**Hand-over after the customer visit: wearable seat**

The customer is a consumer brand that sells outdoor and work gear online and has it made under contract. They want a wearable leg support, often called a chairless chair. It is worn behind the legs, walks along with the wearer and becomes a seat when he squats. Their buyers stand all day: market traders, anglers, gardeners, assembly workers.

What they need:

- **Volume:** 20,000 sets a year, one version for everybody, delivered ready to wear.
- **Load:** a wearer of 150 kg. It must also survive twice the sitting load for a moment, when someone drops onto it or puts all his weight on one side.
- **Seat height:** 500 mm or lower for resting, and 580 mm or higher for working at a bench. The wearer changes this by hand, without tools.
- **Use:** it holds by itself once he sits, and lets him up without any release. Between sits he walks, turns and climbs stairs, and nothing may drag on the floor.
- **Mass:** 2.2 kg at most for the set.
- **Fit:** thighs from 530 to 640 mm round, narrow and wide hips, and the wearer's own everyday shoes.
- **Duty:** about 100 sits a day for two years, outdoors, in rain, mud and sweat. Whatever touches the shoe or thigh must come off for washing.
- **Price:** 40 euros a set ex works, tooling paid separately. Above that the brand drops the project.

We would run this through our usual contract set-up: sheet-metal and tube work, a sewing room, CNC machining, plastics moulding with our own toolroom, electronics assembly, and outside suppliers for castings, extrusions, composites, springs, rubber, foam and surface finishing.

---

## What sitting down does to a knee

Two legs share 150 kg, so each takes 75 × 9.81 = 736 N. A sitter finds his balance with the seat over the support's foot. At the low seat the line from foot to pad then passes 178 to 186 mm behind the knee pin, depending on leg length: 736 N × 0.186 m = 137 N m. I rate each knee at 150 N m, and at 300 N m for the moment of sitting down.

## Where the weight goes, and what holds the knee

| Choice | Option | At the brief's limits | Result |
|---|---|---|---|
| Layout | One leg in the middle | 1,472 N × 0.186 m = 274 N m on one knee; it swings between the wearer's legs | out |
| | Two legs standing on shoe plates | a seat 100 mm behind the plate asks 74 N m of an ankle stop; plates must suit every shoe | out |
| | Two legs with their own feet, landing behind the heels | 137 N m a knee; the shoes only guide | **chosen** |
| Knee stop | Stop within the hinge's 18 mm radius | 150 / 0.018 = 8.3 kN | out |
| | Lockable gas spring | needs a release, and two bought cylinders strain 40 euros | out |
| | Strut landing on a cross bolt | 150 / 0.0357 = 4.2 kN, no release | **chosen** |
| Structure | Aluminium tubes with brackets | windows, slots and guides are all machined or added | out on price |
| | Moulded glass-filled nylon | the mould gives them, and one moulding serves both legs | **chosen** |

The wearer's own feet are the front supports, so the seat cannot stand alone.

## Two angles and five lengths

At the shortest length, a knee stop at 75° puts the seat at about 450 mm. Lengthening the shank by 128 mm raises that only to 570 mm. A second stop at 47° gives 525 mm at the shortest length. Neither adjustment alone reaches 580 mm; together they reach 650 mm. The perch slopes forward.

## Strut and selector

The strut hangs from a pin 45 mm from the knee pin and slides down inside the outer shank as the knee bends. A selector crosses the shank below it. Pulled out, it lets the strut's peg through a hole, and the strut's shoulders land at 75°. Pushed in by 14 mm, it catches the peg's wedge in a V notch at 47°. The wedge pushes a half-set selector to the nearer setting and locks it under load. Standing up simply lifts the strut.

Nylon is too weak for the selector. I estimate 120 MPa beside its hole when sitting down, still to be tested. Moist PA6-GF30 breaks at 100 to 110 MPa; A380 aluminium yields at 160.

The knee pin is pulled with 4.2 − 0.74 = 3.5 kN. At 14 mm diameter it bears on 4.6 mm of each eye, clear of its chamfers: 3,500 / (2 × 4.6 × 14) = 27 MPa. The strut pin is 12 mm, and bosses on the beam's heel lengthen its seat to keep it near 30 MPa.

## A shank that telescopes under load

At the tallest low seat the ground's push leans 16° from the shank. That is 706 N along it, and 208 N × 168 mm = 35 N m at the outer shank's lower end, fore and aft. With the wearer 40 mm further back it leans 20°, and the bending grows to 257 N × 168 mm = 43 N m. The inner shank is therefore an I-beam, and 80 mm of it stays inside.

A sprung square button locks it in one of five windows, 32 mm apart. In the wall the button is square and carries the load. What stands proud is bevelled, so a thumb need only press it flush before the shank will slide. A key in the bore takes the twist from the heel link, and a 4 mm pin keeps the inner shank from falling out.

## Letting the wearer walk

The legs hang from a belt. A link from each shank to the heel makes the shank follow the shoe. The pads are joined by a tongue in a sleeve that turns 90° each way for the stride and sets the pads' centres 124, 137 or 150 mm apart. Each half hangs on a stud that turns and a pin that rocks 13° each way, so uneven ground does not bend the connector.

Every axis is passive. Only the knee has a working torque. The hinges turn on plain pins in nylon, the splay on a nylon stud, and there are no cables, hoses or motors.

## Pieces

| Piece | Material | Process and what it asks |
|---|---|---|
| Thigh beam, seat pad | PA6-GF30 | injection moulded; ribs open to one side, at least 0.5° of draft on those inside |
| Outer shank | PA6-GF30 | moulded on a long core, so the bore widens upward; knee eyes drilled, so no weld line crosses them |
| Inner shank, strut, lock button, heel link and fitting | PA6-GF30 | moulded; pockets face the pulls |
| Connector sleeve, tongue, swivel studs | PA6-GF30 | moulded; sleeve reamed |
| Angle selector | aluminium A380 | die cast, tumbled, painted |
| Pad deck, pad tape, pad facing | ABS sheet, self-adhesive hook and loop tape, foam | blanked flat |
| Foot | EPDM | pressed; stretched over a spigot |
| Lock spring | stainless steel 304 | coiled |
| Belt, hangers, straps, bands | fabric | cut to length, sewn |

At 20,000 sets, moulds pay for themselves. Only the connector halves differ from left to right.

Bought: grooved pins (hard-anodised aluminium at knee and strut, steel elsewhere), ball plungers, tapping screws, buckle, strap rings, hook tape.

## Assembly and washing

1. Fit the foot, spring and button to the inner shank, slide the outer shank over and drive the stop pin.
2. Slide in the selector, then fit its stop pin and plunger.
3. Build the thigh: stud, connector half, pad, deck, tape, facing, strut.
4. Lower it into the shank's mouth and drive the knee pin.
5. Pin the heel link and fitting, join the legs and thread the straps.

Thigh straps open at hook tabs, and the pads' foam peels off where the two halves of its tape part. The sewn shoe harness leaves its fitting edgewise through a gap in the slot.

## Check against the brief

- **150 kg:** missed when the wearer sits far back, else to be tested. Over the middle of the pad, 137 N m stands against the rated 150 N m. With the wearer 40 mm further back it is 736 N × 0.220 m = 162 N m, which is over the rating for sitting still. The rating must rise to at least 162 N m, and to 2 × 162 = 324 N m for the moment of sitting down. The 40 mm is my guess: where sitters really land must be measured before the rating is fixed.
- **Double load:** not met on paper, to be tested. I expect local yielding at the corners of the shank's windows and prong slots, on rib edges of the inner shank, and at the selector's drain slot and the corners of its peg hole. The edges of the knee's eyes, and the beam under the pad when the sitter lands far back, have no margin left in moist nylon. There is no buffer, for mass and price, so all these places need thicker walls or rounder corners, to be worked out for the raised rating, and in the shanks for 2 × 43 = 86 N m of bending, with a margin in moist nylon. That eats into the 0.17 kg left.
- **Seat height:** met, about 450 to 650 mm against 500 or lower and 580 or higher, set by hand.
- **Holds by itself, rises freely:** met: the strut lands on the selector unaided, and lifts off as he stands.
- **Walks, turns, climbs stairs:** to be tried on wearers. Stairs are missed with the selector pushed in: the knee stops at 47°, and the model's stair step bends it 55°. That stop must move beyond 55°, or the brand be asked whether pulling the selector out first will do.
- **Nothing drags:** to be tested on stairs and at the longest setting. At the shortest, the feet of a standing wearer's support hang about 190 mm over the floor.
- **Mass 2.2 kg:** to be weighed with the thicker walls. The specification is 2.03 kg, my sum of the pieces.
- **Thighs:** met, 480 to 720 mm for the 530 to 640 asked. **Hips:** three pad widths, to be tried on wearers.
- **Own shoes:** to be tried. The loop sets from 360 to 440 mm round the shoe, so bulky boots may not fit without a longer instep strap.
- **Washing:** met for the thigh straps, the shoe harness and the pads' foam. Stuck on, the foam could only be wiped, so hook and loop tape holds it, and the deck beneath is glued to the pad. How many washes the tape's own glue outlasts is to be tested. Missed for the heel fitting, which touches the shoe but is held by a driven pin: it needs one that the wearer can draw.
- **100 sits a day, outdoors:** 100 × 730 = 73,000 sits. The thicker walls must be worked out for fatigue too, then tested by cycling wet samples.
- **20,000 a year:** moulded, cast and blanked pieces suit it, but it isn't shown. Most leg pieces are needed 40,000 times, so moulding, sewing and assembly hours have to be worked out. There is one version, delivered threaded; whether it fits everybody hangs on the trials above.
- **40 euros:** not costed; pieces, bought parts and labour must be priced before moulds are ordered. Shared mouldings, the mechanical stop and a single kind of casting serve it.

## A knee too weak for sitting far back

The stronger legs, a perch stop beyond 55° and a heel pin that the wearer can draw are not yet in the model that follows. The legs hold up release until all their pieces, from beam to inner shank, pass the double load wet.

design.py (build123d, millimetres) builds the pieces and their assembly, and ends with product, the parts list, where each made piece names the folder of its shop programs. Its other words: bodies: what moves as one, the first standing still; joins: how the copies of a body hold; joints: a tree, each at 0 in the pose drawn; after: joints that move first; holds_by: the pair that keeps a setting, or hand, or load; lifted: off the floor for this move; stops: copies that meet at the end of a range; loops: pins that close a linkage; springs: their two ends; order: each copy with the way it comes from, and how far; show: about six seconds of the product at work; stands: false if it is held, hung or bolted down; comes_out: pulls right out; along: threaded on before the wire is fixed; flexes: a piece that bends as the hinge; slings: cloth or cord fast to two bodies; in_place: wound, tied or threaded where it sits; limbs: a latch, tab or flap that bends as part of its piece; yearly: how many are made in a year; spec: the ratings, loads, sizes and flows of such a product; turn: leaves its place by turning; drives: what moves each axis; tools: tool points with their payload. Part 1 of 3:

FILE: design.py
"""Wearable leg support exoskeleton: two passive legs of glass-filled polyamide that fold onto knee stops and make a seat.

x points to the wearer's right, y forward, z up. A point of a side view is (y, z), counted from the knee pin.
"""

from functools import cache
from math import acos, asin, atan2, cos, degrees, hypot, radians, sin, sqrt, tan

from build123d import *


# Rating
WEARER_KG = 150  # seated, each leg leads half of it from pad to foot; the connector is jointed at both ends, and only keeps the pads apart
KNEE_TORQUE = 150  # N m on each knee's stop, sitting still
SIT_DOWN = 2  # times those loads for a moment: dropping onto the seat, or all the weight on one leg

# Stance
PAD_LEAN = 30  # the pad, from plumb
SHANK_LEAN = 8
LINK_LEAN = 22
SPLAY = 2  # each leg, outward
SHOE_LEAN = 20  # the heel band, from level
HANGER_LEAN = 12
STRAP_RISE = 12  # the thigh strap, toward the front
PAD_SPAN = 150  # between the pads' centres, at the widest setting

# Moulding
DRAFT = 1
CORE_DRAFT = 0.5
SHUT_OFF = 3
DIE_DRAFT, DIE_CORE_DRAFT = 1.4, 2.2  # die casting: outside, inside
WALL = 3.5
PLAY = 0.3  # sliding faces, a side
PIN_PLAY = 0.3  # running bores, on the diameter; a grooved pin's crests pass them
PIN_CREST = 0.08
REAM_STOCK = 0.4  # cored bores that are reamed, on the diameter
LEAD_IN = 0.5

# Knee
KNEE_STOPS = (47, 75)  # the two sitting angles, from the standing pose
KNEE_BACK = 4  # overextension
KNEE_WIDTH = 55
KNEE_PIN_D, STRUT_PIN_D = 14, 12  # grooved pins DIN 1475, so thick that the nylon bears under 30 MPa; their flush ends stay in view
STRUT_PIN, STRUT_PIN_LENGTH = (-29, 34), 45
THRUST_D, THRUST_HALF = 21, 21.2  # a thrust boss on each side of the hub
HEEL_BOSS_D = (25, 18)  # round each end of the strut's pin: at its root, at its face
HUB_R, HUB_TUBE_R = 12.5, 10.5
SHOULDER, SHOULDER_RIB_X = ((11.3, -4), (17.3, 0)), (-9, 9)  # the beam's stop against overextension, and the ribs behind it

# Thigh beam; it and the pad are drawn with y square to the pad
BEAM_HALF, BEAM_EDGE_R, BEAM_BACK_WALL = 20.6, 2.5, 3.2
BEAM_BACK = [(-33.5, 219), (-22.5, 195), (-15.5, 164), (-15, 128), (-17, 95), (-22, 68), (-29, 55), (-37, 48)]
BEAM_HEEL = [(-41.5, 27), (-23, 0)]
BEAM_FRONT = [(21, 38), (25.5, 100)]
LAND, LAND_Z = 93, (107, 252)  # the face that carries the pad
STEP = (81, 230.5)  # where the back steps down to the connector's plate
HEEL_POCKET_HALF, SOCKET_WALL, HEEL_RELIEF = 15.35, 3, (-2.5, 56.5)
BEAM_RIB, BEAM_RIB_Z = 1.8, (128, 150, 172, 194, 216)  # at its crest; cross ribs
BEAM_ZIGZAG, ZIGZAG_ROOT, BEAM_ROOM_TOP = (16, 34.5, 53, 71.5, 90), 2.6, 225.4
TAIL_WALL, TAIL_RIB = 4.4, 2.2  # under the pad, where the beam is shallow, its sides are thicker and a rib runs through each row of screw bosses
GROOVE_Z, GROOVE_W, GROOVE_DEEP, GROOVE_TAPER = (112, 226), 5.5, 1.6, 55
GUSSET_X, GUSSET_T = (-12, -4, 4, 12), 2
GUSSET = [(-19, 78), (-35.5, 48.5), (-27, 50), (-17, 66)]
STRAP_SLOT_AT, STRAP_SLOT = (16, 119), (4, 32)  # for 30 mm webbing

# Seat pad
PAD_W, PAD_Z = 116, (87, 263)
PAD_CORNERS = (57, 50)  # below, above
PAD_WALL, PAD_RIM, PAD_FACE = 2.5, 100, 103
PAD_DISH = [(LAND, 32, 18, 12), (94.5, 17, 9, 6), (97, 6, 3, 2), (PAD_RIM, 0, 0, 0)]  # y, and how far sides, foot and top lie inside the rim
PAD_RIB, PAD_RIB_X, PAD_RIB_Z = 1.6, (-36, -18, 18, 36), (113, 139, 161, 184, 206, 229)
PAD_PILOTS = {BEAM_RIB_Z[0]: 31, BEAM_RIB_Z[2]: 12}  # level and depth
PAD_SCREW_X = (-9, 9)
PAD_SCREWS = [(x, z) for z in PAD_PILOTS for x in PAD_SCREW_X]
PAD_PEG_D, PAD_PEG_H, PAD_PEG_Z, PAD_PEG_ROOT = 4, 2.2, BEAM_RIB_Z[1::3], (23, 10.2)
PAD_HOLLOW = [(LAND + PAD_WALL, 32, 19, 13), (97, 17.5, 10.5, 7.5), (99.5, 7.5, 5, 4.2), (103.5, 3.4, 3.4, 3.4)]
PAD_BEAD_X, PAD_BEAD_Z, PAD_BEAD_H = (21.8, 24.2), (116, 247), 1.6  # a bead on the pad's back, along each side of the beam
HANGER_BAR, HANGER_BAR_D, HANGER_NOTCH = (PAD_RIM, 259), 5.6, (33, 253)  # for 30 mm webbing
DECK_T, DECK_INSET = 1.5, 3.2  # a sheet that lies on the ribs, flush with the rim, and covers the screws
PAD_TAPE_T = 2.5  # self-adhesive hook and loop tape, both halves closed; it covers the deck
FACING_T, FACING_INSET = 4, 0.5  # foam over deck and rim; it peels off with the tape's upper half for washing

# Screws
SCREW_D, SCREW_HEAD = 3.9, (7.4, 3.2)  # pan head tapping screw ST3.9
SCREW_LENGTH = 13
SCREW_PILOT, SCREW_CLEAR, SCREW_BOSS = 3.4, 4.5, 8.4

# Outer shank; it and all that it holds are drawn with z along the tube
TUBE_Y, TUBE_LENGTH, TUBE_CORNER = -42, 348, 13
TUBE_R = (18.6, 21.3)  # at its foot, at the knee
TUBE_FRONT = (18.6, 19.3, 20.3, 23, 30, 42, 56)  # from the axis, at even steps from foot to knee
TUBE_WALL, FRONT_WALL = 3, (3, 3, 3.2, 4.3, 4.4, 3.8, 3.2)  # the front wall carries the knee pin's pull
CHEEK_R, CHEEK_END, CHEEK_END_R = 18, (-39.5, -53), 20.6
CHEEK_INNER, CHEEK_EDGE_R, MOUTH_Z = 23.4, 3, -46
LIP_W, LIP_Y, LIP_Z = 52, (-64.2, -55), (-49.2, -45.2)  # a straight lip along the back of the mouth
EYE_INNER, EYE_BACK, EYE_LEAD = THRUST_HALF + PLAY, -12, 13.5  # each cheek is thicker round the pin, with a lead-in for the hub
WINDOW_W, WINDOW_H, WINDOW_R, WINDOW_Z, WINDOW_PITCH, WINDOWS = 14.6, 15.2, 2.4, -159, 32, 5
LEDGE_X, LEDGE_W = 8.5, 4  # two front rails guide the inner shank, and their tops bear the selector's prongs
REAR_RAIL_AT, RAIL_W, RAIL_TOP = 49, 2.6, -126  # degrees from the back: two low rails, well clear of the lock button, that also back the corners of the selector's window
KEEL_Y, KEEL_W, KEEL_Z = -24, 3.4, (-122, -84)  # a rib up the front wall, between the prongs: its crest, its width, and where its top runs out
GUIDE_AT, GUIDE_W, GUIDE_TOP = 38, 2.2, -54  # degrees from the side: a rib in each front corner guides the strut
SILL_R, SILL_Y, SILL_Z, SILL_FALL = 20.2, -44.2, (-196, -104), 3.4  # the back wall swells round the selector and the first window: a barrel, its axis, its ends, and how far it falls to them
THUMB_FLAT_W = 22  # from the middle of the first window down, the swelling is flattened to the tube's line, so that a thumb presses the lock button far enough
SILL_GAP = 0.1  # play under the selector
FRAME_W, FRAME_Y, FRAME_Z, FRAME_R = 28, (-65.2, -50), (-141.5, -116), 2  # the raised frame of the selector's window
STOP_PIN_Z, STOP_PIN_D, STOP_PIN_LENGTH = -332, 4, 8  # grooved pin ISO 8744, driven flush
KEY_W, KEY_TOP = 7, -312  # a key up the front of the bore takes the heel link's twist, and lengthens the stop pin's seat
TRAVEL = (WINDOWS - 1) * WINDOW_PITCH + 1  # it runs just past the last window, so that the button is sure to drop in

# Knee strut, drawn from its pin down
STRUT_LENGTH, SLIDER_Y = 90, -43
STRUT_HEAD_R, STRUT_HEAD_W = 9.3, 30.2
STRUT_ROWS, STRUT_CORNER = [(-2, 8.9, 8.6), (-22, 11, 10.2), (-STRUT_LENGTH, 16.2, 15.8), (-STRUT_LENGTH - 8, 14.6, 14.8)], 4.8  # z, back, front
STRUT_PITCH, STRUT_RIB, STRUT_WEB = 10.5, 2.2, 3.6
STRUT_SPINE, LATTICE_TOP = 1.8, -14
GATE_PAD = 4  # a flat for the gate
NECK_HALF, NECK_Z, NECK_R = 6, (-15.8, -5), 9
PEG_Y, PEG_W, PEG_SLOT, PEG_SLOT_Z = (-12.5, -0.5), 11.6, 2.6, (-117, -93)  # it lands at the first sitting angle
PEG_LEAD = (-118, 20)  # below this level its sides slope in at this angle
# The peg ends in a wedge, and lands in a notch of the same angle. It pushes a half-set selector to the nearer setting, and locks it under load.
WEDGE_HALF, WEDGE_Y, WEDGE_TIP = 40, -49, 0.8  # half its angle, where it lands, and the radius of its edge

# Angle selector: an aluminium die casting, a cross bolt that rests on the sill and, by two prongs, on the ledges
SELECTOR_W, SELECTOR_Z, SELECTOR_Y, SELECTOR_R = 22, (-138, -119), (-86, -15.5), 0.5
SELECTOR_PARTING, SELECTOR_BEVEL = -127, 2
SELECTOR_TRAVEL = 14
SELECTOR_HOLE_Y, SELECTOR_HOLE_W, HOLE_SLANT, HOLE_R = (-56.3, -42), PEG_W + 2 * PLAY, 1.3, (0.8, 2.2)  # the peg's way down to the second angle; its corners behind and in front
SELECTOR_WALL, SELECTOR_POCKET_Y, NOTCH_DRAIN = 2.2, (-83, -70.5), (11.4, 3.4)
PRONG_X, PRONG_Z, PRONG_R = (6, 11), (SELECTOR_Z[0], -123), 5  # their ends are round
PRONG_SLOT_R = (1.8, 1.1)  # the lower corners of their slots in the front wall: inner, outer
PRONG_ROOT, PRONG_FALL = -38.5, (-38, -31.5)  # where they part, and where the deck slopes down to them
# A rebate runs along each upper edge. A steel stop pin stands in one and a ball plunger in the other: both end the travel each way, and the ball clicks into a flute at either setting.
KEEPER, KEEPER_BOSS_D, KEEPER_GAP = (-56, -121.5), (10.4, 7.6), 0.15  # their axis, root and face of their bosses on the shank, and their play in the rebates
REBATE_X, FLUTE_DEEP, FLUTE_HALF = 9, 0.8, 55
PLUNGER_D, PLUNGER_PITCH, PLUNGER_LENGTH, PLUNGER_BALL, PLUNGER_STROKE, PLUNGER_SLOT = 4, 0.7, 9, 2.5, 0.8, (0.6, 0.7)  # ball plunger M4 x 9
KEEPER_X = (REBATE_X + KEEPER_GAP, REBATE_X + KEEPER_GAP + PLUNGER_LENGTH)  # from their noses to the bosses' faces
BALL_X = REBATE_X - FLUTE_DEEP + PLUNGER_BALL / 2 / sin(radians(FLUTE_HALF))  # seated in a flute
BALL_LIFT = KEEPER_X[0] + PLUNGER_BALL / 2 - BALL_X  # the stroke that is left from there

# Inner shank
INNER_R, INNER_CORNER, INNER_TOP, PEG_ROOM_W = 15, 10, -140, 17
INNER_WEB, INNER_RIB, INNER_BAND = 3, 2.6, 7.2
INNER_PITCH = 2 * WINDOW_PITCH / 3
# It bends fore and aft, so it is an I-beam: one flange under the crossed ribs of its back, one in front, and a web between braced pockets in its sides.
CELL_FLOOR, CELL_R, CELLS_W = 11.4, 0.9, 13  # the cells of the back: their floor, from the axis, their corners, and the width of the crossed ones
INNER_POCKET_Y, INNER_POCKET_R, INNER_HAUNCH = (-7.4, 10.6), 1, 5  # between the flanges; the web widens round the stop pin's groove
INNER_BRACE, INNER_BRACES, BRACE_GAP, INNER_END_WALL = 1.5, 8, 5, 3
PIN_GROOVE_DEEP, PIN_GROOVE_Z = 4.6, (STOP_PIN_Z - 6.5, STOP_PIN_Z + TRAVEL + STOP_PIN_D / 2 + 0.1)  # the stop pin's groove
KEYWAY_W, KEYWAY_DEEP, KEYWAY_FLARE = KEY_W + 0.4, 2, (1.5, 4)  # it has less play than the stop pin's groove; its mouth widens a side, over this length
TEE_Z, TEE_HALF, TEE_GAP = (WINDOW_Z - WINDOW_PITCH + 3, WINDOW_Z - WINDOW_PITCH + WINDOW_H / 2), 2.2, 5  # the cells behind the second window
COLLAR_R, COLLAR_END = 16.5, -370
COLLAR_CELLS_X, COLLAR_PITCH, COLLAR_RIB = (3.3, 13.6), 17, 2
LOCK_W, LOCK_Y, LOCK_TRAVEL, LOCK_NOSE_R = 14.2, (-23.7, 2), 9, 16
# In the wall the nose is square, and bears the load. What stands proud is bevelled above and below: pressed flush, it rides under the window's edge.
LOCK_BEVEL, LOCK_RAMP, LOCK_EDGE_R = 3.3, 30, 3  # the bevels' depth and their angle to the tube; its sides are rounded to pass the window's corners
LOCK_R, LOCK_PLAY, LOCK_WALL = 1, 0.2, 4  # behind its nose the button is nearly square, and lies on a whole, flat floor
LOCK_LUG = (17.2, 5)  # across a lug on each unloaded side, and their height; they keep the button in
SPRING_D, SPRING_WIRE, SPRING_FREE, SPRING_COILS = 8, 0.8, 40, 12
SPRING_Y = (-19.5, LOCK_Y[1] + LOCK_TRAVEL)
FOOT_D, FOOT_H = (27, 25), 18
FOOT_SPIGOT, FOOT_BEAD, SPIGOT_SLOT_X = (18.6, 12), (0.4, 4.5), ((-7.6, -4), (-1.3, 1.3), (4, 7.6))  # it fills the foot down to a closed sole; a bead round its end bites into the rubber
FOOT_SOCKET_D, FOOT_EDGE_R, SPIGOT_EDGE_R, FOOT_TREAD = 18, 4, 2.5, (5, 0.7)  # the rubber is stretched over the spigot

# Heel link and heel fitting
LINK_PIVOT, LINK_LENGTH, LINK_T = (-12, -358), 135, 10
LINK_R = (12, 10.5)
LINK_SLOT, LINK_WALL, LINK_BAYS, LINK_END = 3.8, 2.5, 4, 17
LINK_PIN_D, FORK_W = 5, 18  # grooved pins ISO 8742
LUG_R, FITTING_R = 8, 7
LUG_THROAT, FITTING_LEDGE = (9.5, 9.6), (6.5, 10.1)  # the ledges that stop the link: ahead of its pin, and half their span
FITTING_W, FITTING_Y, FITTING_H = 26, (13, 21), 33
FITTING_RIB = (4.5, 2.4)  # a rib on each ear: where it starts, and its thickness
FITTING_GAP = 2.2  # the sewn shoe harness goes in and out edgewise through the slot's front wall
LINK_RANGE, HEEL_RANGE = (-10, 127.5), (-16.5, 112.5)

# Pad connector. Each half hangs on a universal joint: a headed stud turns in the beam (splay), and the half rocks on a pin through that stud (roll).
SWIVEL = (73, 243)
STUD_D, STUD_END, STUD_HEAD, STUD_CORE = 10.2, -5.5, (13, 3), (4.6, 4.5)  # the head's diameter and height; the hollow's diameter and end
STUD_FLOAT, STUD_GATE_ROOM, STUD_SLOT = 0.1, 0.7, 1.2  # a driver in the slot turns its hole into line
SWIVEL_BOSS_D, SWIVEL_BOSS_END = 16.4, 80.5  # the stud's bearing on the beam
ROLL, ROLL_PIN_D = 13, 4  # each way: the seat's middle passes over a foot before a leg reaches this; grooved pin ISO 8742
ROCKER_R = LAND - WALL - PLAY - SWIVEL[0]
SPLAY_IN, SPLAY_OUT = 15, 50  # each leg; the two together go further than the hips, so that no step loads their stops
GABLE, GABLE_SADDLE_R = SPLAY_IN - SPLAY, 14.5  # a saddle in its ridge lets the block rock while it is splayed
BLOCK_H, BLOCK_DEEP, BLOCK_OUTER = 24, 20, 16
BLOCK_WALL, BLOCK_BAYS, BLOCK_RIB = 3, (13, 15.4), (3, 5.5)  # a rib on each side of the stud centres it: its width and its end
BLOCK_NOTCH_X, BLOCK_NOTCH_W, BLOCK_REBATE_X, BLOCK_REBATE = (-8, -0.5), 2.2, 4.5, (4, 1.5)  # in the upper back edge; the last is height and depth
BORE_D, BORE_END, BORE_FLARE = 18, 20, (10.7, 30)  # reamed; the mouth's radius and angle press the catch in
TONGUE_D, TONGUE_X = BORE_D - 0.2, (41, 103)
SLEEVE_R, SLEEVE_BACK, SLEEVE_FRONT, SLEEVE_X = 13.8, 12, 11.3, (29, 83)
CATCH_X, CATCH_SIZE, WIDTH_STEP, WIDTHS = 83, (6.4, 5.8), 13, 3
CATCH_R, CATCH_LEAD, SLIT_RAMP = 11.3, 0.8, 25  # each slit runs on round the bore as a groove, so that the catch holds at any stride, and runs out this many degrees from the front, so that it is no stop
FINGER_R, FINGER_REACH = 7.5, 9.5  # a dish over each slit lets a fingertip press the catch to this radius
STRIDE = 90  # each way, as in kneeling; only the hangers end it
CATCH_ARM_W, CATCH_T, CHANNEL_W = 7, 2.5, 9.4
CONNECTOR_CATCH = 4.2  # degrees that the spring arm bends to leave its slit

# Harness
WEB_T, SEAM = 1.5, 0.1
BELT_W, STRAP_W, BAND_W = 38, 30, 25
BELT_SIZE, BELT_CORNERS = (354, 245), (87, 120)  # width and depth; back and front radius
HANGER_RISE, SEWN_LAP, HANGER_TAIL = 96, 45, 84  # its tail lets the pad down by 40 mm, or draws it up by 10
THIGH_SIDES, THIGH_FRONT = (-64, 96), 180  # inner side, outer side and front, from the beam's slot
THIGH_CORNERS = (66, 50, 84, 34)  # from the outer back, forward round
RING_AT, RING_SPAN, RING_BAR = 114, (12, 35), 2.8
THIGH_TAB = (18, 58)  # degrees round the inner front corner; the tail sets the loop from 480 to 720 mm before the strap stretches
SHOE_W, SHOE_LENGTH, INSTEP, SOLE = 96, 132, 85, 48
HEEL_R, INSTEP_R, SOLE_R = 32, 33, 10
STIRRUP_LAP, INSTEP_BEND, SOLE_RISE = 28, (16, 45), 30  # the sewn lap; where the instep strap bends, and its radius; how far the sole band runs on under it
SHOE_TAB = (8, 17)  # from above the heel band to past the bend; it sets the loop round the shoe from 360 to 440 mm
TAB_W, HANGER_TAB = 25, 34  # hook tape, sewn to the end of a strap whose loop face it grips anywhere
BUCKLE_W, BUCKLE_H, BUCKLE_SOCKET, BUCKLE_PLUG = 43.5, 8.5, 41, 22  # side-release buckle 38 mm
BUCKLE_BAR, BUCKLE_WALL, BUCKLE_MOUTH, BUCKLE_POCKET = 4, 1.5, 7.5, 30.6

FAR = 500  # past every piece
SIDE = Plane.YZ
UPRIGHT = Plane((0, 0, 0), x_dir=(0, cos(radians(PAD_LEAN)), -sin(radians(PAD_LEAN))), z_dir=(1, 0, 0))  # the standing side view, on the beam


def slope(angle):
    return tan(radians(angle))


def turned(point, angle):
    a = radians(angle)
    return (point[0] * cos(a) - point[1] * sin(a), point[0] * sin(a) + point[1] * cos(a))


def from_back(y):
    """The plane at y with x to the right and z up; its normal points back."""
    return Plane.XZ.offset(-y)


def outline(*points):
    """A polygon, always run anticlockwise."""
    corners = [Vector(point) for point in points]
    clockwise = sum(a.cross(b).Z for a, b in zip(corners, corners[1:] + corners[:1])) < 0
    with BuildSketch() as sketch:
        with BuildLine():
            Polyline(*corners[::-1 if clockwise else 1], close=True)
        make_face()
    return sketch.sketch


def oblong(xs, ys, r=0):
    with BuildSketch() as sketch:
        with Locations((sum(xs) / 2, sum(ys) / 2)):
            Rectangle(abs(xs[1] - xs[0]), abs(ys[1] - ys[0]))
        if r:
            fillet(sketch.vertices(), r)
    return sketch.sketch


def disc(r, at=(0, 0)):
    with BuildSketch() as sketch:
        with Locations(at):
            Circle(r)
    return sketch.sketch


def across(width):
    return (-width / 2, width / 2)


def drafted(shapes, plane, depth, draft=DRAFT):
    """Each face of the shapes, laid on the plane and raised by depth (sunk, if that is negative), narrowing by the draft."""
    solids = []
    for face in (f for shape in shapes for f in shape.faces()):
        face = face if depth > 0 else face.mirror(Plane.XZ)
        solid = Solid.extrude_taper(face if face.normal_at().Z > 0 else -face, (0, 0, abs(depth)), draft)
        solids.append(plane.location * Rot(180 * (depth < 0), 0, 0) * solid)
    return solids


def both_ways(shapes, plane, depth, draft=DRAFT):
    """Widest at the plane, where the mould parts."""
    return [a.fuse(b) for a, b in zip(drafted(shapes, plane, depth, draft), drafted(shapes, plane, -depth, draft))]


def from_both_sides(shapes, plane, outer, inner, draft=CORE_DRAFT):
    """Pockets that come from both sides of the plane, and end at inner from it."""
    return drafted(shapes, plane.offset(outer), inner - outer, draft) + drafted(shapes, plane.offset(-outer), outer - inner, draft)


def lattice(field, pitch, rib, crossing=(0, 0), least=5):
    """The cells that crossed ribs leave in a field; two ribs cross at crossing."""
    box, cells = field.bounding_box(), []
    half = pitch / 2 - rib / sqrt(2)
    for i in range(int((box.min.X - crossing[0]) / pitch * 2) - 1, int((box.max.X - crossing[0]) / pitch * 2) + 2):
        for k in range(int((box.min.Y - crossing[1]) / pitch * 2) - 1, int((box.max.Y - crossing[1]) / pitch * 2) + 2):
            x, y = crossing[0] + i * pitch / 2, crossing[1] + k * pitch / 2
            if (i + k) % 2 and (cell := outline((x - half, y), (x, y - half), (x + half, y), (x, y + half)) & field):
                cells += [face for face in cell.faces() if face.area > least]
    return cells


def round_cornered(shapes, plane, depth, draft, r):
    """Drafted pockets with their corners rounded."""
    corners = lambda solid: [edge for edge in solid.edges() if abs((edge % 0).dot(plane.z_dir)) > 0.5]
    return [solid.fillet(r, corners(solid)) for solid in drafted(shapes, plane, depth, draft)]


def lozenge(a, ra, b, rb):
    """Two circles and the tangents between them."""
    way = degrees(atan2(b[1] - a[1], b[0] - a[0]))
    spread = degrees(acos((ra - rb) / hypot(b[0] - a[0], b[1] - a[1])))
    on = lambda centre, r, angle: Vector(centre) + Vector(turned((r, 0), way + angle))
    with BuildSketch() as sketch:
        with BuildLine():
            ThreePointArc(on(a, ra, spread), on(a, ra, 180), on(a, ra, -spread))
            Line(on(a, ra, -spread), on(b, rb, -spread))
            ThreePointArc(on(b, rb, -spread), on(b, rb, 0), on(b, rb, spread))
            Line(on(b, rb, spread), on(a, ra, spread))
        make_face()
    return sketch.sketch


def d_section(r, front, corner, y=0, z=0, peak=0):
    """Round behind and square in front, about (0, y) at height z; peak is the draft of the front."""
    side = r - front * slope(DRAFT)
    with BuildSketch(Plane((0, y, z))) as sketch:
        with BuildLine():
            ThreePointArc((-r, 0), (0, -r), (r, 0))
            for hand in (-1, 1):
                FilletPolyline((hand * r, 0), (hand * side, front - side * slope(peak)), (0, front), radius=corner)
        make_face()
    return sketch.sketch


def pin_bore(d, length, at=(0, 0), plane=SIDE, stock=0):
    """A cored bore through length, with a lead-in at both mouths; one that keeps stock for the reamer narrows to its middle."""
    r, end = (d - stock) / 2, length / 2
    lead = end - LEAD_IN - stock / 2
    with BuildPart() as bore:
        with BuildSketch(Plane.XZ):
            half = [(r, lead), (d / 2 + 2 * LEAD_IN, end + LEAD_IN), (0, end + LEAD_IN)]
            waist = [(r - lead * slope(CORE_DRAFT), 0)] if stock else []
            Polygon(*half, *[(x, -z) for x, z in half[::-1]], *waist, align=None)
        revolve(axis=Axis.Z)
    return plane.location * Pos(at) * bore.part


def pilot(plane, depth):
    """A cored hole for a tapping screw, with a lead-in, from the plane's origin along its normal."""
    r = SCREW_PILOT / 2 + 0.05
    with BuildPart() as hole:
        with BuildSketch(Plane.XZ):
            Polygon((0, 0), (r + LEAD_IN, 0), (r, LEAD_IN), (r - depth * slope(CORE_DRAFT), depth), (0, depth), align=None)
        revolve(axis=Axis.Z)
    return plane.location * hole.part


def reamed(moulding, d):
    """The seat of a grooved pin, along x through the origin."""
    with BuildPart() as piece:
        add(moulding)
        Cylinder(d / 2, KNEE_WIDTH, rotation=(0, 90, 0), mode=Mode.SUBTRACT)
    return piece.part


# Thigh beam


def beam_wedge(half):
    """The beam's width, which falls toward the back for draft."""
    up = Plane((0, 0, 0), x_dir=(1, 0, 0), z_dir=UPRIGHT.y_dir)
    with BuildPart() as wedge:
        with BuildSketch(up):
            Polygon(*[(hand * (half + y * slope(DRAFT)), y) for hand, y in ((1, -100), (1, 100), (-1, 100), (-1, -100))], align=None)
        extrude(amount=FAR, both=True)
    return wedge.part


def beam_back():
    """The curve of the beam's back, in the standing side view."""
    return Edge.make_spline([Vector(p) for p in (turned(STEP, PAD_LEAN), *BEAM_BACK)])


def beam_front():
    """The front rim from the shoulder to the top, in the standing side view."""
    return [*SHOULDER, *BEAM_FRONT, *[turned((LAND, z), PAD_LEAN) for z in LAND_Z]]


def before_back(depth):
    """All that lies more than depth in front of the beam's back, in the standing side view."""
    back = beam_back()
    points = [back @ (k / 12) + (back % (k / 12)).rotate(Axis.Z, 90) * depth for k in range(13)]
    with BuildSketch() as sketch:
        with BuildLine():
            Spline(*points)
            Polyline(points[-1], (points[-1].X, -100), (150, -100), (150, points[0].Y + 80), points[0])
        make_face()
    return sketch.sketch


def beam_body():
    plate = [turned((LAND - WALL, z), PAD_LEAN) for z in (LAND_Z[1] - 0.1, STEP[1] + 0.2)]
    hub_start = turned((HUB_R, 0), 215)
    with BuildPart() as beam:
        with BuildSketch(UPRIGHT):
            with BuildLine():
                Polyline(*beam_front(), *plate, turned(STEP, PAD_LEAN))
                add(beam_back())
                TangentArc(BEAM_BACK[-1], BEAM_HEEL[0], tangent=beam_back() % 1)
                Polyline(*BEAM_HEEL, hub_start)
                ThreePointArc(hub_start, (0, -HUB_R), SHOULDER[0])
            make_face()
        extrude(amount=KNEE_WIDTH / 2, both=True)
        add(beam_wedge(BEAM_HALF), mode=Mode.INTERSECT)
        fillet(beam.edges().sort_by(SortBy.LENGTH)[-2:], BEAM_EDGE_R)  # it runs on round the heel
        for x in GUSSET_X:
            extrude(UPRIGHT.offset(x) * outline(*GUSSET), GUSSET_T / 2, both=True)
    return beam.part


def beam_groove():
    """Down the back; it narrows to a point."""
    (tip, top), half = GROOVE_Z, GROOVE_W / 2
    with BuildPart() as groove:
        add(drafted([outline((0, tip), (half, tip + GROOVE_TAPER), (half, top), (-half, top), (-half, tip + GROOVE_TAPER))], from_back(30), -60, CORE_DRAFT))
        extrude(UPRIGHT * before_back(GROOVE_DEEP), GROOVE_W, both=True, mode=Mode.SUBTRACT)
    return groove.part


def heel_pocket():
    """The room for the strut, open down and back."""
    y, z = turned(STRUT_PIN, -PAD_LEAN)
    r = STRUT_HEAD_R + PLAY
    lip = Vector(y, z) + Vector(turned((r, 0), 87 - PAD_LEAN))
    with BuildPart() as pocket:
        with BuildSketch(SIDE):
            with BuildLine():
                RadiusArc(lip, (y + r, z), r)
                Polyline((y + r, z), (y + r, -30), (-60, -30), lip + Vector(turned((60, 0), 177 - PAD_LEAN)), lip)
            make_face()
            add(outline((HEEL_RELIEF[0], z), HEEL_RELIEF, (-20, HEEL_RELIEF[1] + 0.4), (-20, z)))  # under the heel's lip
            Circle(HUB_TUBE_R, mode=Mode.SUBTRACT)
            add(oblong((0, 10), (-40, 0)), mode=Mode.SUBTRACT)
        extrude(amount=KNEE_WIDTH / 2, both=True)
        add(drafted([oblong(across(2 * HEEL_POCKET_HALF + 2 * 70 * slope(CORE_DRAFT)), (-50, 120))], from_back(y + r - 70), -75, CORE_DRAFT), mode=Mode.INTERSECT)
    return pocket.part


def rib(a, b, thick):
    """A straight rib from a to b, seen along the pull."""
    a, b = Vector(a), Vector(b)
    side = (b - a).normalized().rotate(Axis.Z, 90) * thick / 2
    return outline(a - side, b - side, b + side, a + side)


def beam_pegs():
    """They locate the pad: one in a hole, one in a slot."""
    r, taper = PAD_PEG_D / 2, slope(CORE_DRAFT)
    return [Solid.make_cone(r + root * taper, r - PAD_PEG_H * taper, root + PAD_PEG_H, Plane((0, LAND - root, z), x_dir=(0, 0, 1), z_dir=(0, 1, 0))) for z, root in zip(PAD_PEG_Z, PAD_PEG_ROOT)]


def beam_pilots():
    return [Pos(x, 0, z) * pilot(from_back(LAND), PAD_PILOTS[z]) for x, z in PAD_SCREWS]


def beam_room():
    """The hollow between the ribs, open to the front."""
    y, z = turned(STRUT_PIN, -PAD_LEAN)
    socket = STRUT_HEAD_R + PLAY + SOCKET_WALL
    deep, half, eaves = LAND + 2, BEAM_HALF, BEAM_ROOM_TOP - BEAM_HALF / 2 * slope(GABLE)
    root = BEAM_RIB + 2 * deep * slope(CORE_DRAFT)
    ribs = [rib((0, -2 * HUB_R), (0, BEAM_ROOM_TOP + 3), root), *[rib((-half, level), (half, level), root - 0.3) for level in (BEAM_ZIGZAG[-1], *BEAM_RIB_Z[:-1])]]
    ribs += [rib((x, -2 * HUB_R), (x, HUB_TUBE_R - 2), root) for x in SHOULDER_RIB_X]
    tail = [*[(x, TAIL_RIB) for x in PAD_SCREW_X], *[(x, 2 * TAIL_WALL) for x in (-half, half)]]
    ribs += [rib((x, BEAM_RIB_Z[0] - 1), (x, BEAM_ROOM_TOP + 3), crest + root - BEAM_RIB) for x, crest in tail]
    for k, (low, high) in enumerate(zip(BEAM_ZIGZAG, BEAM_ZIGZAG[1:])):
        ribs += [rib((hand * half * (k % 2), low), (hand * half * (1 - k % 2), high), ZIGZAG_ROOT) for hand in (-1, 1)]
    with BuildPart() as room:
        with BuildSketch(SIDE):
            add(before_back(BEAM_BACK_WALL).rotate(Axis.Z, -PAD_LEAN))
            add(oblong((-90, y + socket), (0, z)), mode=Mode.SUBTRACT)
            add(oblong((-90, 0), (-200, 90)), mode=Mode.SUBTRACT)
            add([disc(socket, (y, z)), disc(HUB_TUBE_R)], mode=Mode.SUBTRACT)
        extrude(amount=half, both=True)
        add(beam_wedge(BEAM_HALF - WALL), mode=Mode.INTERSECT)
        add(drafted([outline((-half, -30), (half, -30), (half, eaves), (half / 2, BEAM_ROOM_TOP), (-half / 2, BEAM_ROOM_TOP), (-half, eaves))], from_back(LAND + 1), deep, CORE_DRAFT), mode=Mode.INTERSECT)
        for one in drafted(ribs, from_back(-2), -deep - 2, CORE_DRAFT):
            add(one, mode=Mode.SUBTRACT)
        add(drafted([disc(SCREW_BOSS / 2 + 0.4, at) for at in PAD_SCREWS], from_back(LAND - 45), -47, CORE_DRAFT), mode=Mode.SUBTRACT)
    return room.part


def beam_bosses():
    """The hub's thrust faces, and the bosses that lengthen the strut pin's bearing."""
    (root, face), skin = HEEL_BOSS_D, BEAM_HALF - 1.5
    with BuildPart() as bosses:
        add(drafted([disc(THRUST_D / 2)], SIDE.offset(skin), THRUST_HALF - skin, 5))
        add(Solid.make_cone(root / 2, face / 2, STRUT_PIN_LENGTH / 2 - skin, Plane(UPRIGHT.offset(skin).location * Pos(STRUT_PIN))))
        mirror(about=SIDE)
    return bosses.part


def beam_gable():
    """The step under the connector falls to both sides; its two faces end the splay."""
    y, z = SWIVEL
    rooms = [Pos(0, z) * Rot(0, 0, hand * GABLE) * oblong(across(4 * BEAM_HALF), (-BLOCK_H / 2 - 0.03, BLOCK_H)) for hand in (-1, 1)]
    return drafted([*rooms, disc(GABLE_SADDLE_R, (0, z))], from_back(y), y - LAND + WALL)


def strap_slot(more=0):
    return Pos(STRAP_SLOT_AT) * Rot(0, 0, STRAP_RISE) * oblong(*[across(size + 2 * more) for size in STRAP_SLOT], 1.5 + more)


def beam_side_cuts():
    """What the side cores form: both pin bores and the strap's slot."""
    return [
        pin_bore(KNEE_PIN_D, 2 * THRUST_HALF, stock=REAM_STOCK),
        pin_bore(STRUT_PIN_D + PIN_PLAY, STRUT_PIN_LENGTH, STRUT_PIN, UPRIGHT),
        *from_both_sides([strap_slot()], UPRIGHT, BEAM_HALF + 2, 0),
    ]


def swivel_boss():
    return drafted([disc(SWIVEL_BOSS_D / 2, (0, SWIVEL[1]))], from_back(LAND - 1), LAND - 1 - SWIVEL_BOSS_END)


def swivel_bore():
    return drafted([disc((STUD_D + PIN_PLAY) / 2, (0, SWIVEL[1]))], from_back(LAND), LAND - SWIVEL_BOSS_END, CORE_DRAFT)


def beam_moulding():
    with BuildPart() as beam:
        add(beam_body())
        add(beam_bosses())
        add(beam_gable(), mode=Mode.SUBTRACT)
        add(heel_pocket(), mode=Mode.SUBTRACT)
        add(beam_room(), mode=Mode.SUBTRACT)
        add([*beam_pegs(), *swivel_boss()])
        add(beam_groove(), mode=Mode.SUBTRACT)
        add([*beam_pilots(), *swivel_bore()], mode=Mode.SUBTRACT)
        add(beam_side_cuts(), mode=Mode.SUBTRACT)
    return beam.part


@cache
def make_thigh_beam():
    return reamed(beam_moulding(), KNEE_PIN_D)


# Seat pad


def pad_outline(side=0, foot=0, top=0):
    with BuildSketch() as sketch:
        add(oblong(across(PAD_W - 2 * side), (PAD_Z[0] + foot, PAD_Z[1] - top)))
        fillet(sketch.vertices().group_by(Axis.Y)[0], PAD_CORNERS[0] - side)
        fillet(sketch.vertices().group_by(Axis.Y)[-1], PAD_CORNERS[1] - side)
    return sketch.sketch


def hanger_notch(more=0):
    return oblong(across(HANGER_NOTCH[0] + 2 * more), (HANGER_NOTCH[1] - more, PAD_Z[1] + 10), 1.5 + more)


def inset_outline(inset):
    with BuildSketch() as sketch:
        add(pad_outline(inset, inset, inset))
        add(hanger_notch(inset / 2 + LEAD_IN), mode=Mode.SUBTRACT)
        fillet(sketch.vertices().group_by(Axis.Y)[-1], 1)
    return sketch.sketch


def pad_body():
    with BuildPart() as pad:
        loft([from_back(y) * pad_outline(*inset) for y, *inset in PAD_DISH])
        add(drafted([pad_outline()], from_back(PAD_RIM), PAD_RIM - PAD_FACE, 3))
        add(drafted([oblong([hand * x for x in PAD_BEAD_X], PAD_BEAD_Z, 1) for hand in (-1, 1)], from_back(LAND + 2), 2 + PAD_BEAD_H, 3))
        add(from_both_sides([hanger_notch(0.3)], from_back(PAD_RIM), 9, 0, 2), mode=Mode.SUBTRACT)
        with Locations((0, *HANGER_BAR)):
            Cylinder(HANGER_BAR_D / 2, HANGER_NOTCH[0] + 1.5, rotation=(0, 90, 0))
    return pad.part


def pad_room():
    """The hollow between the ribs, and the deck's rebate over them."""
    ribs = [*[rib((x, 0), (x, PAD_Z[1]), PAD_RIB + PLAY) for x in PAD_RIB_X], *[rib((-PAD_W, z), (PAD_W, z), PAD_RIB + PLAY) for z in PAD_RIB_Z]]
    ribs += [rib((0, 0), (0, PAD_RIB_Z[-1]), PAD_RIB + PLAY), hanger_notch(DECK_INSET)]
    with BuildPart() as room:
        loft([from_back(y) * pad_outline(*inset) for y, *inset in PAD_HOLLOW])
        add(drafted(ribs, from_back(LAND + 1), LAND - PAD_FACE - 1), mode=Mode.SUBTRACT)
        extrude(from_back(PAD_FACE - DECK_T) * inset_outline(DECK_INSET - PLAY), -DECK_T - 1)
    return room.part


def pad_holes():
    peg_d = PAD_PEG_D + PLAY
    holes = [*[disc(SCREW_CLEAR / 2, at) for at in PAD_SCREWS], disc(peg_d / 2, (0, PAD_PEG_Z[1])), lozenge((0, PAD_PEG_Z[0] - 0.5), peg_d / 2, (0, PAD_PEG_Z[0] + 0.5), peg_d / 2), disc(STUD_HEAD[0] / 2 + STUD_GATE_ROOM, (0, SWIVEL[1]))]
    return drafted(holes, from_back(LAND), -PAD_WALL, CORE_DRAFT)


@cache
def make_seat_pad():
    with BuildPart() as pad:
        add(pad_body())
        add(pad_room(), mode=Mode.SUBTRACT)
        add(pad_holes(), mode=Mode.SUBTRACT)
    return pad.part


@cache
def make_pad_deck():
    with BuildPart() as deck:
        extrude(inset_outline(DECK_INSET), DECK_T, dir=(0, 0, 1))
    return deck.part


@cache
def make_pad_tape():
    """Both halves, closed."""
    with BuildPart() as tape:
        extrude(inset_outline(DECK_INSET), PAD_TAPE_T, dir=(0, 0, 1))
    return tape.part


@cache
def make_pad_facing():
    with BuildPart() as facing:
        extrude(inset_outline(FACING_INSET), FACING_T, dir=(0, 0, 1))
    return facing.part


# Outer shank


def bore_r(z):
    return TUBE_R[0] - TUBE_WALL + (TUBE_LENGTH + z) * slope(CORE_DRAFT)


def tube_r(z):
    return TUBE_R[1] + (TUBE_R[0] - TUBE_R[1]) * z / -TUBE_LENGTH


def tube_rows():
    return [(TUBE_LENGTH * (k / (len(TUBE_FRONT) - 1) - 1), front) for k, front in enumerate(TUBE_FRONT)]


def selector_boss():
    low, top = SILL_Z
    with BuildPart() as boss:
        with BuildSketch(from_back(SILL_Y)):
            with BuildLine():
                ThreePointArc((SILL_R - SILL_FALL, low), (SILL_R, (low + top) / 2), (SILL_R - SILL_FALL, top))
                Polyline((SILL_R - SILL_FALL, top), (0, top), (0, low), (SILL_R - SILL_FALL, low))
            make_face()
        revolve(axis=Axis((0, SILL_Y, 0), (0, 0, 1)))
    return boss.part.rotate(Axis((0, SILL_Y, 0), (0, 0, 1)), 90)


def selector_frame():
    """Round the selector's window, with a boss on each side for the stop pin and the plunger."""
    root, face = KEEPER_BOSS_D
    with BuildPart() as frame:
        add(drafted([oblong(FRAME_Y, FRAME_Z, FRAME_R + 0.5)], SIDE, FRAME_W / 2))
        fillet(frame.faces().sort_by(Axis.X)[-1].edges(), FRAME_R)
        add(Solid.make_cone(root / 2, face / 2, KEEPER_X[1] - SELECTOR_W / 2, Plane(SIDE.offset(SELECTOR_W / 2).location * Pos(KEEPER))))
        mirror(about=SIDE)
    return frame.part


def shank_body():
    with BuildPart() as shank:
        add(both_ways([lozenge((0, 0), CHEEK_R, CHEEK_END, CHEEK_END_R)], SIDE, KNEE_WIDTH / 2))
        faces = shank.faces().sort_by(Axis.X)
        fillet(faces[0].edges() + faces[-1].edges(), CHEEK_EDGE_R)
        loft([d_section(tube_r(z), front, TUBE_CORNER, TUBE_Y, z, 2 * DRAFT) for z, front in tube_rows()])
        add(both_ways([oblong(LIP_Y, LIP_Z, 1.4)], SIDE, LIP_W / 2))
        add(selector_boss())
        add(selector_frame())
    return shank.part


def shank_rib(foot, angle, crest, top):
    """A rib up the bore on the right, which stands at foot and points that way."""
    high, floor = top + TUBE_LENGTH + 2, Plane.XY.offset(-TUBE_LENGTH - 2)
    return drafted([rib(foot, Vector(foot) + Vector(turned((30, 0), angle)), crest + 2 * high * slope(CORE_DRAFT))], floor, high, CORE_DRAFT)


def shank_rails():
    """Four rails guide the inner shank, two ribs the strut, and a keel stiffens the front wall; all run out toward the foot, where the key stands."""
    corner, deck = INNER_R - INNER_CORNER, SELECTOR_Z[1]
    guide = lambda out: Vector(corner, TUBE_Y + corner) + Vector(turned((INNER_CORNER + PLAY + out, 0), GUIDE_AT))
    with BuildPart() as rails:
        add(shank_rib((LEDGE_X, TUBE_Y), 90, LEDGE_W, PRONG_Z[0] - SILL_GAP))
        add(shank_rib((0, TUBE_Y), REAR_RAIL_AT - 90, RAIL_W, RAIL_TOP))
        extrude(d_section(INNER_R + PLAY, INNER_R + PLAY, INNER_CORNER + PLAY, TUBE_Y), FAR, both=True, mode=Mode.SUBTRACT)
        add(shank_rib(guide(0), GUIDE_AT, GUIDE_W, GUIDE_TOP))
        extrude(Pos(0, 0, deck) * rib(guide((TUBE_LENGTH + 2 + deck) * slope(CORE_DRAFT)), guide(5), GUIDE_W - PLAY), GUIDE_TOP - deck, dir=(0, 0, 1))  # it runs parallel beside the strut
        mirror(about=SIDE)
        extrude(from_back(TUBE_Y + INNER_R - KEYWAY_DEEP + PLAY) * oblong(across(KEY_W), (-TUBE_LENGTH - 2, KEY_TOP)), -KEYWAY_DEEP - TUBE_WALL)
        with BuildPart():
            add(shank_rib((0, KEEL_Y), 90, KEEL_W, KEEL_Z[1]))
            extrude(SIDE * outline((KEEL_Y, KEEL_Z[0]), (EYE_BACK + WALL, KEEL_Z[1]), (KEEL_Y - 1, KEEL_Z[1]), (KEEL_Y - 1, KEEL_Z[0])), KEEL_W, both=True, mode=Mode.SUBTRACT)
    return rails.part

def between_cheeks():
    """Narrower at the eyes than behind them."""
    top = 2 * CHEEK_R
    half = lambda inner, z: inner + z * slope(CORE_DRAFT)
    lead = [(half(EYE_INNER, -100), -100), (half(EYE_INNER, EYE_LEAD), EYE_LEAD), (CHEEK_INNER, EYE_LEAD + 5), (CHEEK_INNER + PLAY, top)]
    with BuildPart() as room:
        add(drafted([oblong(across(2 * half(CHEEK_INNER, top)), (-100, EYE_BACK))], Plane.XY.offset(top), -100 - top, CORE_DRAFT))
        extrude(from_back(EYE_BACK - 3) * outline(*lead, *[(-x, z) for x, z in lead[::-1]]), -100)
    return room.part


def shank_room():
    """Mouth and bore, less the rails."""
    a, b = (Vector(turned(point, SHANK_LEAN - KNEE_BACK)) for point in SHOULDER)
    stop = b + (b - a)
    end_r = CHEEK_END_R - WALL
    back, top = CHEEK_END[0] - end_r, 2 * CHEEK_R
    sections = [d_section(bore_r(z), front - wall, TUBE_CORNER - TUBE_WALL, TUBE_Y, z) for (z, front), wall in zip(tube_rows(), FRONT_WALL)]
    with BuildPart() as room:
        with BuildSketch(SIDE):
            add(lozenge((0, 0), HUB_R + 2 * PLAY, CHEEK_END, end_r))
            add(outline((back, CHEEK_END[1]), CHEEK_END, (0, 0), a, stop, (stop.X + 3, top), (back - 19, top), (back - 14, MOUTH_Z), (back - 0.2, MOUTH_Z)))
        extrude(amount=KNEE_WIDTH / 2, both=True)
        add(between_cheeks(), mode=Mode.INTERSECT)
        loft(sections[:4], ruled=True)
        loft(sections[3:])
        add(shank_rails(), mode=Mode.SUBTRACT)
    return room.part


def selector_window():
    return oblong(across(SELECTOR_W + 2 * PLAY), (SELECTOR_Z[0] - SILL_GAP, SELECTOR_Z[1] + PLAY), SELECTOR_R + 2 * PLAY)


def thumb_flat():
    """It runs out under the first window's upper corners, which carry the sill, and in the second window."""
    flat, out, low = TUBE_Y - tube_r(WINDOW_Z), FRAME_Y[0] - 1, WINDOW_Z - WINDOW_PITCH
    with BuildPart() as relief:
        with BuildSketch(SIDE):
            add(outline((out, low - WINDOW_R), (flat, low), (flat, WINDOW_Z), (out, WINDOW_Z + WINDOW_H / 2 + WINDOW_R)))
        extrude(amount=THUMB_FLAT_W / 2, both=True)
    return relief.part


def shank_back_cuts():
    """The five height windows, square to the wall so that the button bears on all of it, the thumb's flat, and the selector's window."""
    windows = [oblong(across(WINDOW_W), (z - WINDOW_H / 2, z + WINDOW_H / 2), WINDOW_R) for z in (WINDOW_Z - k * WINDOW_PITCH for k in range(WINDOWS))]
    return [*drafted(windows, from_back(FRAME_Y[0] - 1), -14, 0), thumb_flat(), *drafted([selector_window()], from_back(TUBE_Y - 9), 16, -CORE_DRAFT)]


def prong_slot(hand):
    """Round above, and flat below; its outer side guides the prong."""
    (inner, outer), (low, top), (inner_r, outer_r) = PRONG_X, PRONG_Z, PRONG_SLOT_R
    sides = (inner + LEAD_IN - inner_r, outer + PLAY)
    with BuildSketch() as slot:
        add(oblong([hand * x for x in sides], (low - SILL_GAP, top + PLAY + 2)))
        for x, r in zip(sides, (inner_r, outer_r)):
            fillet(slot.vertices().sort_by_distance((hand * x, low))[0], r)
        fillet(slot.vertices().group_by(Axis.Y)[-1], (sides[1] - sides[0]) / 2 - 0.2)
    return slot.sketch


def shank_front_cuts():
    """Narrow slots for the selector's prongs, which leave the front wall whole between them, and the stop pin's hole."""
    return [
        *drafted([prong_slot(hand) for hand in (-1, 1)], from_back(TUBE_Y + 19), -13, -CORE_DRAFT),
        from_back(TUBE_Y + INNER_R + 2) * Pos(0, STOP_PIN_Z) * Solid.make_cylinder(STOP_PIN_D / 2, 8, Plane.XY.offset(-4)),
    ]


@cache
def make_outer_shank():
    with BuildPart() as shank:
        add(shank_body())
        add(shank_room(), mode=Mode.SUBTRACT)
        add([*shank_back_cuts(), *shank_front_cuts()], mode=Mode.SUBTRACT)
        add(pin_bore(KNEE_PIN_D + PIN_PLAY, KNEE_WIDTH), mode=Mode.SUBTRACT)  # drilled from the solid, 9/16 in, so that no weld line crosses the eyes
        extrude(SIDE * disc(STOP_PIN_D / 2, KEEPER), KNEE_WIDTH / 2, both=True, mode=Mode.SUBTRACT)  # plain for the stop pin on the left, M4 for the plunger on the right
    return shank.part


# Knee strut and angle selector


def strut_place(bend):
    """The strut in the outer shank, at that bend of the knee."""
    y, z = turned(STRUT_PIN, SHANK_LEAN + bend)
    return Pos(0, y, z) * Rot(-degrees(asin((y - SLIDER_Y) / STRUT_LENGTH)), 0, 0)


def landing(bend):
    """The selector's top as the strut meets it at that bend."""
    return Plane(strut_place(bend).inverse() * Pos(0, 0, SELECTOR_Z[1]))


def strut_cells():
    """The diamonds between the crossed ribs; their rows follow the strut's back."""
    (z1, back1, front1), (z2, back2, front2) = STRUT_ROWS[1:3]
    lean = degrees(atan2(back2 - back1, z1 - z2))
    field = outline((STRUT_SPINE + 1 - back1, LATTICE_TOP), (STRUT_SPINE - back2, z2 - 0.5), (front2 - STRUT_RIB, z2 - 0.5), (front1 - STRUT_RIB, z1), (front1 - STRUT_RIB - 0.5, LATTICE_TOP))
    y, z = turned((STRUT_SPINE + 0.1 - back1, z1), lean)
    crossing = (y + STRUT_PITCH / 2 - STRUT_RIB / sqrt(2), z + 1.5)
    return [cell.rotate(Axis.Z, -lean) for cell in lattice(field.rotate(Axis.Z, lean), STRUT_PITCH, STRUT_RIB, crossing, 3)]


def wedge(y, tip=0):
    """The side view of the peg's end, or of its notch, with the edge at y."""
    edge, high = SELECTOR_Z[1] - (PEG_Y[1] - PEG_Y[0]) / 2 / slope(WEDGE_HALF), 60
    with BuildSketch() as sketch:
        add(outline((y, edge), (y + high * slope(WEDGE_HALF), edge + high), (y - high * slope(WEDGE_HALF), edge + high)))
        if tip:
            fillet(sketch.vertices().sort_by(Axis.Y)[0], tip)
    return sketch.sketch


def strut_moulding():
    z2, _, front2 = STRUT_ROWS[2]
    nose = outline((front2 - 8, z2 - 4.6), (front2 + 1, z2 - 0.8), (front2 + 1, z2 - 9), (front2 - 8, z2 - 9))
    with BuildSketch() as neck:  # two cells under the head
        add([oblong((side * STRUT_RIB / 2, side * NECK_HALF), NECK_Z) for side in (-1, 1)])
        Circle(NECK_R, mode=Mode.SUBTRACT)
    with BuildPart() as peg:
        add(both_ways([oblong(PEG_Y, (z2 - 40, z2))], SIDE, PEG_W / 2, CORE_DRAFT))
        for side in (-1, 1):
            split(bisect_by=Plane(Pos(side * PEG_W / 2, 0, PEG_LEAD[0]) * Rot(0, side * (PEG_LEAD[1] - 90), 0)))
        add(strut_place(KNEE_STOPS[0]).inverse() * both_ways([wedge(WEDGE_Y, WEDGE_TIP)], SIDE, PEG_W, CORE_DRAFT)[0], mode=Mode.INTERSECT)
    with BuildPart() as strut:
        loft([d_section(INNER_R, front + back - INNER_R, min(STRUT_CORNER, 0.7 * (front + back - INNER_R)), INNER_R - back, z, DRAFT) for z, back, front in STRUT_ROWS], ruled=True)
        for side in (-1, 1):  # the shoulders, which land beside the selector's hole
            split(bisect_by=Plane(landing(KNEE_STOPS[1]).location * Rot(0, -side * 1.2 * CORE_DRAFT, 0)))
        extrude(SIDE * nose, INNER_R + 1, both=True, mode=Mode.SUBTRACT)  # a lead-in past the guide ribs
        add(peg.part)
        add(both_ways([oblong((front2 - 1.5, front2 + 0.2), (z2, z2 + GATE_PAD))], SIDE, GATE_PAD / 2))
        add(both_ways([disc(STRUT_HEAD_R)], SIDE, STRUT_HEAD_W / 2))
        add(from_both_sides(strut_cells(), SIDE, INNER_R + 0.5, STRUT_WEB / 2), mode=Mode.SUBTRACT)
        add(from_both_sides(neck.faces(), SIDE, STRUT_HEAD_W / 2 + 0.5, STRUT_WEB / 2, DRAFT), mode=Mode.SUBTRACT)
        add(from_both_sides([Pos(sum(PEG_Y) / 2, 0) * oblong(across(PEG_SLOT), PEG_SLOT_Z, 1)], SIDE, INNER_R + 0.5, STRUT_WEB / 2), mode=Mode.SUBTRACT)
        add(pin_bore(STRUT_PIN_D, STRUT_HEAD_W, stock=REAM_STOCK), mode=Mode.SUBTRACT)
    return strut.part


@cache
def make_knee_strut():
    return reamed(strut_moulding(), STRUT_PIN_D)


def selector_hole():
    """The peg's way; it widens downward."""
    (low, top), (back, front) = SELECTOR_Z, SELECTOR_HOLE_Y
    with BuildPart() as hole:
        for level, slant, more in ((top, 0, 0), (low, HOLE_SLANT, (top - low) * slope(DIE_CORE_DRAFT))):
            with BuildSketch(Plane.XY.offset(level)) as section:
                add(oblong(across(SELECTOR_HOLE_W + 2 * more), (back - slant, front + more)))
                fillet(section.vertices().group_by(Axis.Y)[0], HOLE_R[0] + more)
                fillet(section.vertices().group_by(Axis.Y)[-1], HOLE_R[1] + 3 * more)
        loft(ruled=True)
    return hole.part


def selector_pockets():
    """The hollow of the head, and the notch's round-ended drain."""
    (low, top), middle = SELECTOR_Z, WEDGE_Y - SELECTOR_TRAVEL
    floor, r = Plane.XY.offset(low), NOTCH_DRAIN[1] / 2
    with BuildPart() as pockets:
        add(drafted([oblong(across(SELECTOR_HOLE_W), SELECTOR_POCKET_Y, 2)], floor, top - SELECTOR_WALL - low, DIE_CORE_DRAFT))
        fillet(pockets.faces().sort_by(Axis.Z)[-1].edges(), 1)
        add(drafted([lozenge((r - NOTCH_DRAIN[0] / 2, middle), r, (NOTCH_DRAIN[0] / 2 - r, middle), r)], floor, PRONG_Z[1] - low, DIE_CORE_DRAFT))
    return pockets.part


def selector_notch():
    with BuildPart() as notch:
        extrude(SIDE * wedge(WEDGE_Y - SELECTOR_TRAVEL, WEDGE_TIP), SELECTOR_W, both=True)
        add(drafted([oblong(across(SELECTOR_HOLE_W + PLAY), SELECTOR_Y)], Plane.XY.offset(SELECTOR_Z[1]), -10, 3), mode=Mode.INTERSECT)
    return notch.part


def selector_rebates():
    """Each has a flute for the ball at either setting."""
    (y, z), reach, half = KEEPER, STOP_PIN_D / 2, FLUTE_DEEP * slope(FLUTE_HALF)
    flutes = [(REBATE_X - deep, at + step) for at in (y - SELECTOR_TRAVEL, y) for deep, step in ((0, -half), (FLUTE_DEEP, 0), (0, half))]
    back, front, below = y - SELECTOR_TRAVEL - reach, y + reach, reach + PLAY
    plan = outline((SELECTOR_W, back), (REBATE_X, back), *flutes, (REBATE_X, front), (SELECTOR_W, front))
    with BuildPart() as rebates:
        add(drafted([Pos(below * slope(DIE_CORE_DRAFT), 0) * plan], Plane.XY.offset(z - below), 3 * below, -DIE_CORE_DRAFT))
        mirror(about=SIDE)
    return rebates.part


@cache
def make_angle_selector():
    (back, front), (low, top), prong_top, (deck_end, prong) = SELECTOR_Y, SELECTOR_Z, PRONG_Z[1], PRONG_FALL
    with BuildSketch() as plan:
        add(oblong(across(SELECTOR_W), SELECTOR_Y, 2.4))
        add(oblong(across(2 * PRONG_X[0]), (PRONG_ROOT, 0), PRONG_X[0] - 1), mode=Mode.SUBTRACT)
        fillet(plan.vertices().group_by(Axis.Y)[-1].sort_by(Axis.X)[1:3], 2.2)
    with BuildPart() as selector:
        add(drafted([plan.sketch], Plane.XY.offset(SELECTOR_PARTING), top - SELECTOR_PARTING, DIE_DRAFT))
        add(drafted([plan.sketch], Plane.XY.offset(SELECTOR_PARTING), low - SELECTOR_PARTING, DIE_DRAFT))
        faces = selector.faces().sort_by(Axis.Z)
        fillet(faces[0].edges() + faces[-1].edges(), SELECTOR_R)
        with BuildSketch(SIDE) as side:
            add(outline((back, low - 1), (front, low - 1), (front, prong_top), (prong, prong_top), (deck_end - 1.6, top + 1), (back, top + 1)))
            chamfer(side.vertices().group_by(Axis.X)[0], SELECTOR_BEVEL + 1)
            fillet(side.vertices().sort_by_distance((front, prong_top))[0], PRONG_R)
            fillet(side.vertices().sort_by_distance((prong, prong_top))[0], 2 * PRONG_R)
        extrude(amount=SELECTOR_W, both=True, mode=Mode.INTERSECT)
        add([selector_hole(), selector_pockets(), selector_notch(), selector_rebates()], mode=Mode.SUBTRACT)
    return selector.part


# Inner shank, height lock and foot


def fork_ears(r, pin, reach):
    """The two ears of a fork, with round ends about the pin at (y, z); they grow from a root that lies reach along y from it."""
    (y, z), thin = pin, abs(reach) * slope(CORE_DRAFT)
    with BuildPart() as ears:
        extrude(SIDE * lozenge(pin, r, (y + reach, z), r + abs(reach) * slope(2 * DRAFT)), FORK_W, both=True)
        with BuildPart(mode=Mode.INTERSECT):
            add(drafted([oblong((LINK_T / 2 + PLAY - thin, FORK_W / 2 + thin), (z - 2 * r, z + 2 * r))], from_back(y + reach), reach * (1 + 2 * r / abs(reach)), CORE_DRAFT))
        mirror(about=SIDE)
    return ears.part


def inner_pin_bore():
    return pin_bore(LINK_PIN_D + PIN_PLAY, FORK_W, LINK_PIVOT)


def foot_spigot():
    """From the collar's end down."""
    r, (bead, bead_length), end = FOOT_SPIGOT[0] / 2, FOOT_BEAD, -FOOT_SPIGOT[1]
    slots = [oblong(xs, (end + INNER_END_WALL, -0.2)) for xs in SPIGOT_SLOT_X]
    with BuildPart() as spigot:
        with BuildSketch(Plane.XZ) as section:
            add(outline((0, 1), (r, 1), (r, end + bead_length + PLAY), (r + bead, end + bead_length), (r + bead, end), (0, end)))
            fillet(section.vertices().group_by(Axis.Y)[0].sort_by(Axis.X)[-1], SPIGOT_EDGE_R)
        revolve(axis=Axis.Z)
        add(from_both_sides(slots, Plane.XZ, FOOT_D[0] / 2, 0), mode=Mode.SUBTRACT)
    return spigot.part


def inner_cells():
    """The cells between the ribs of the back."""
    band, floor = across(2 * INNER_BAND), WINDOW_Z - LOCK_W / 2 - LOCK_WALL
    crossing = WINDOW_Z - 2 * WINDOW_PITCH
    crossed = lattice(oblong(across(CELLS_W), (INNER_END_WALL - TUBE_LENGTH, crossing + INNER_PITCH)), INNER_PITCH, INNER_RIB, (0, crossing))
    rows = ((crossing + INNER_PITCH + INNER_RIB, TEE_Z[0] - INNER_RIB), (TEE_Z[1] + INNER_RIB, floor))  # the upper row's ribs stand under the lock button
    upright = [oblong(xs, row) for row in rows for xs in ((-INNER_BAND, -TEE_GAP), (-TEE_HALF, TEE_HALF), (TEE_GAP, INNER_BAND))]
    return [*crossed, oblong(band, TEE_Z), *upright]
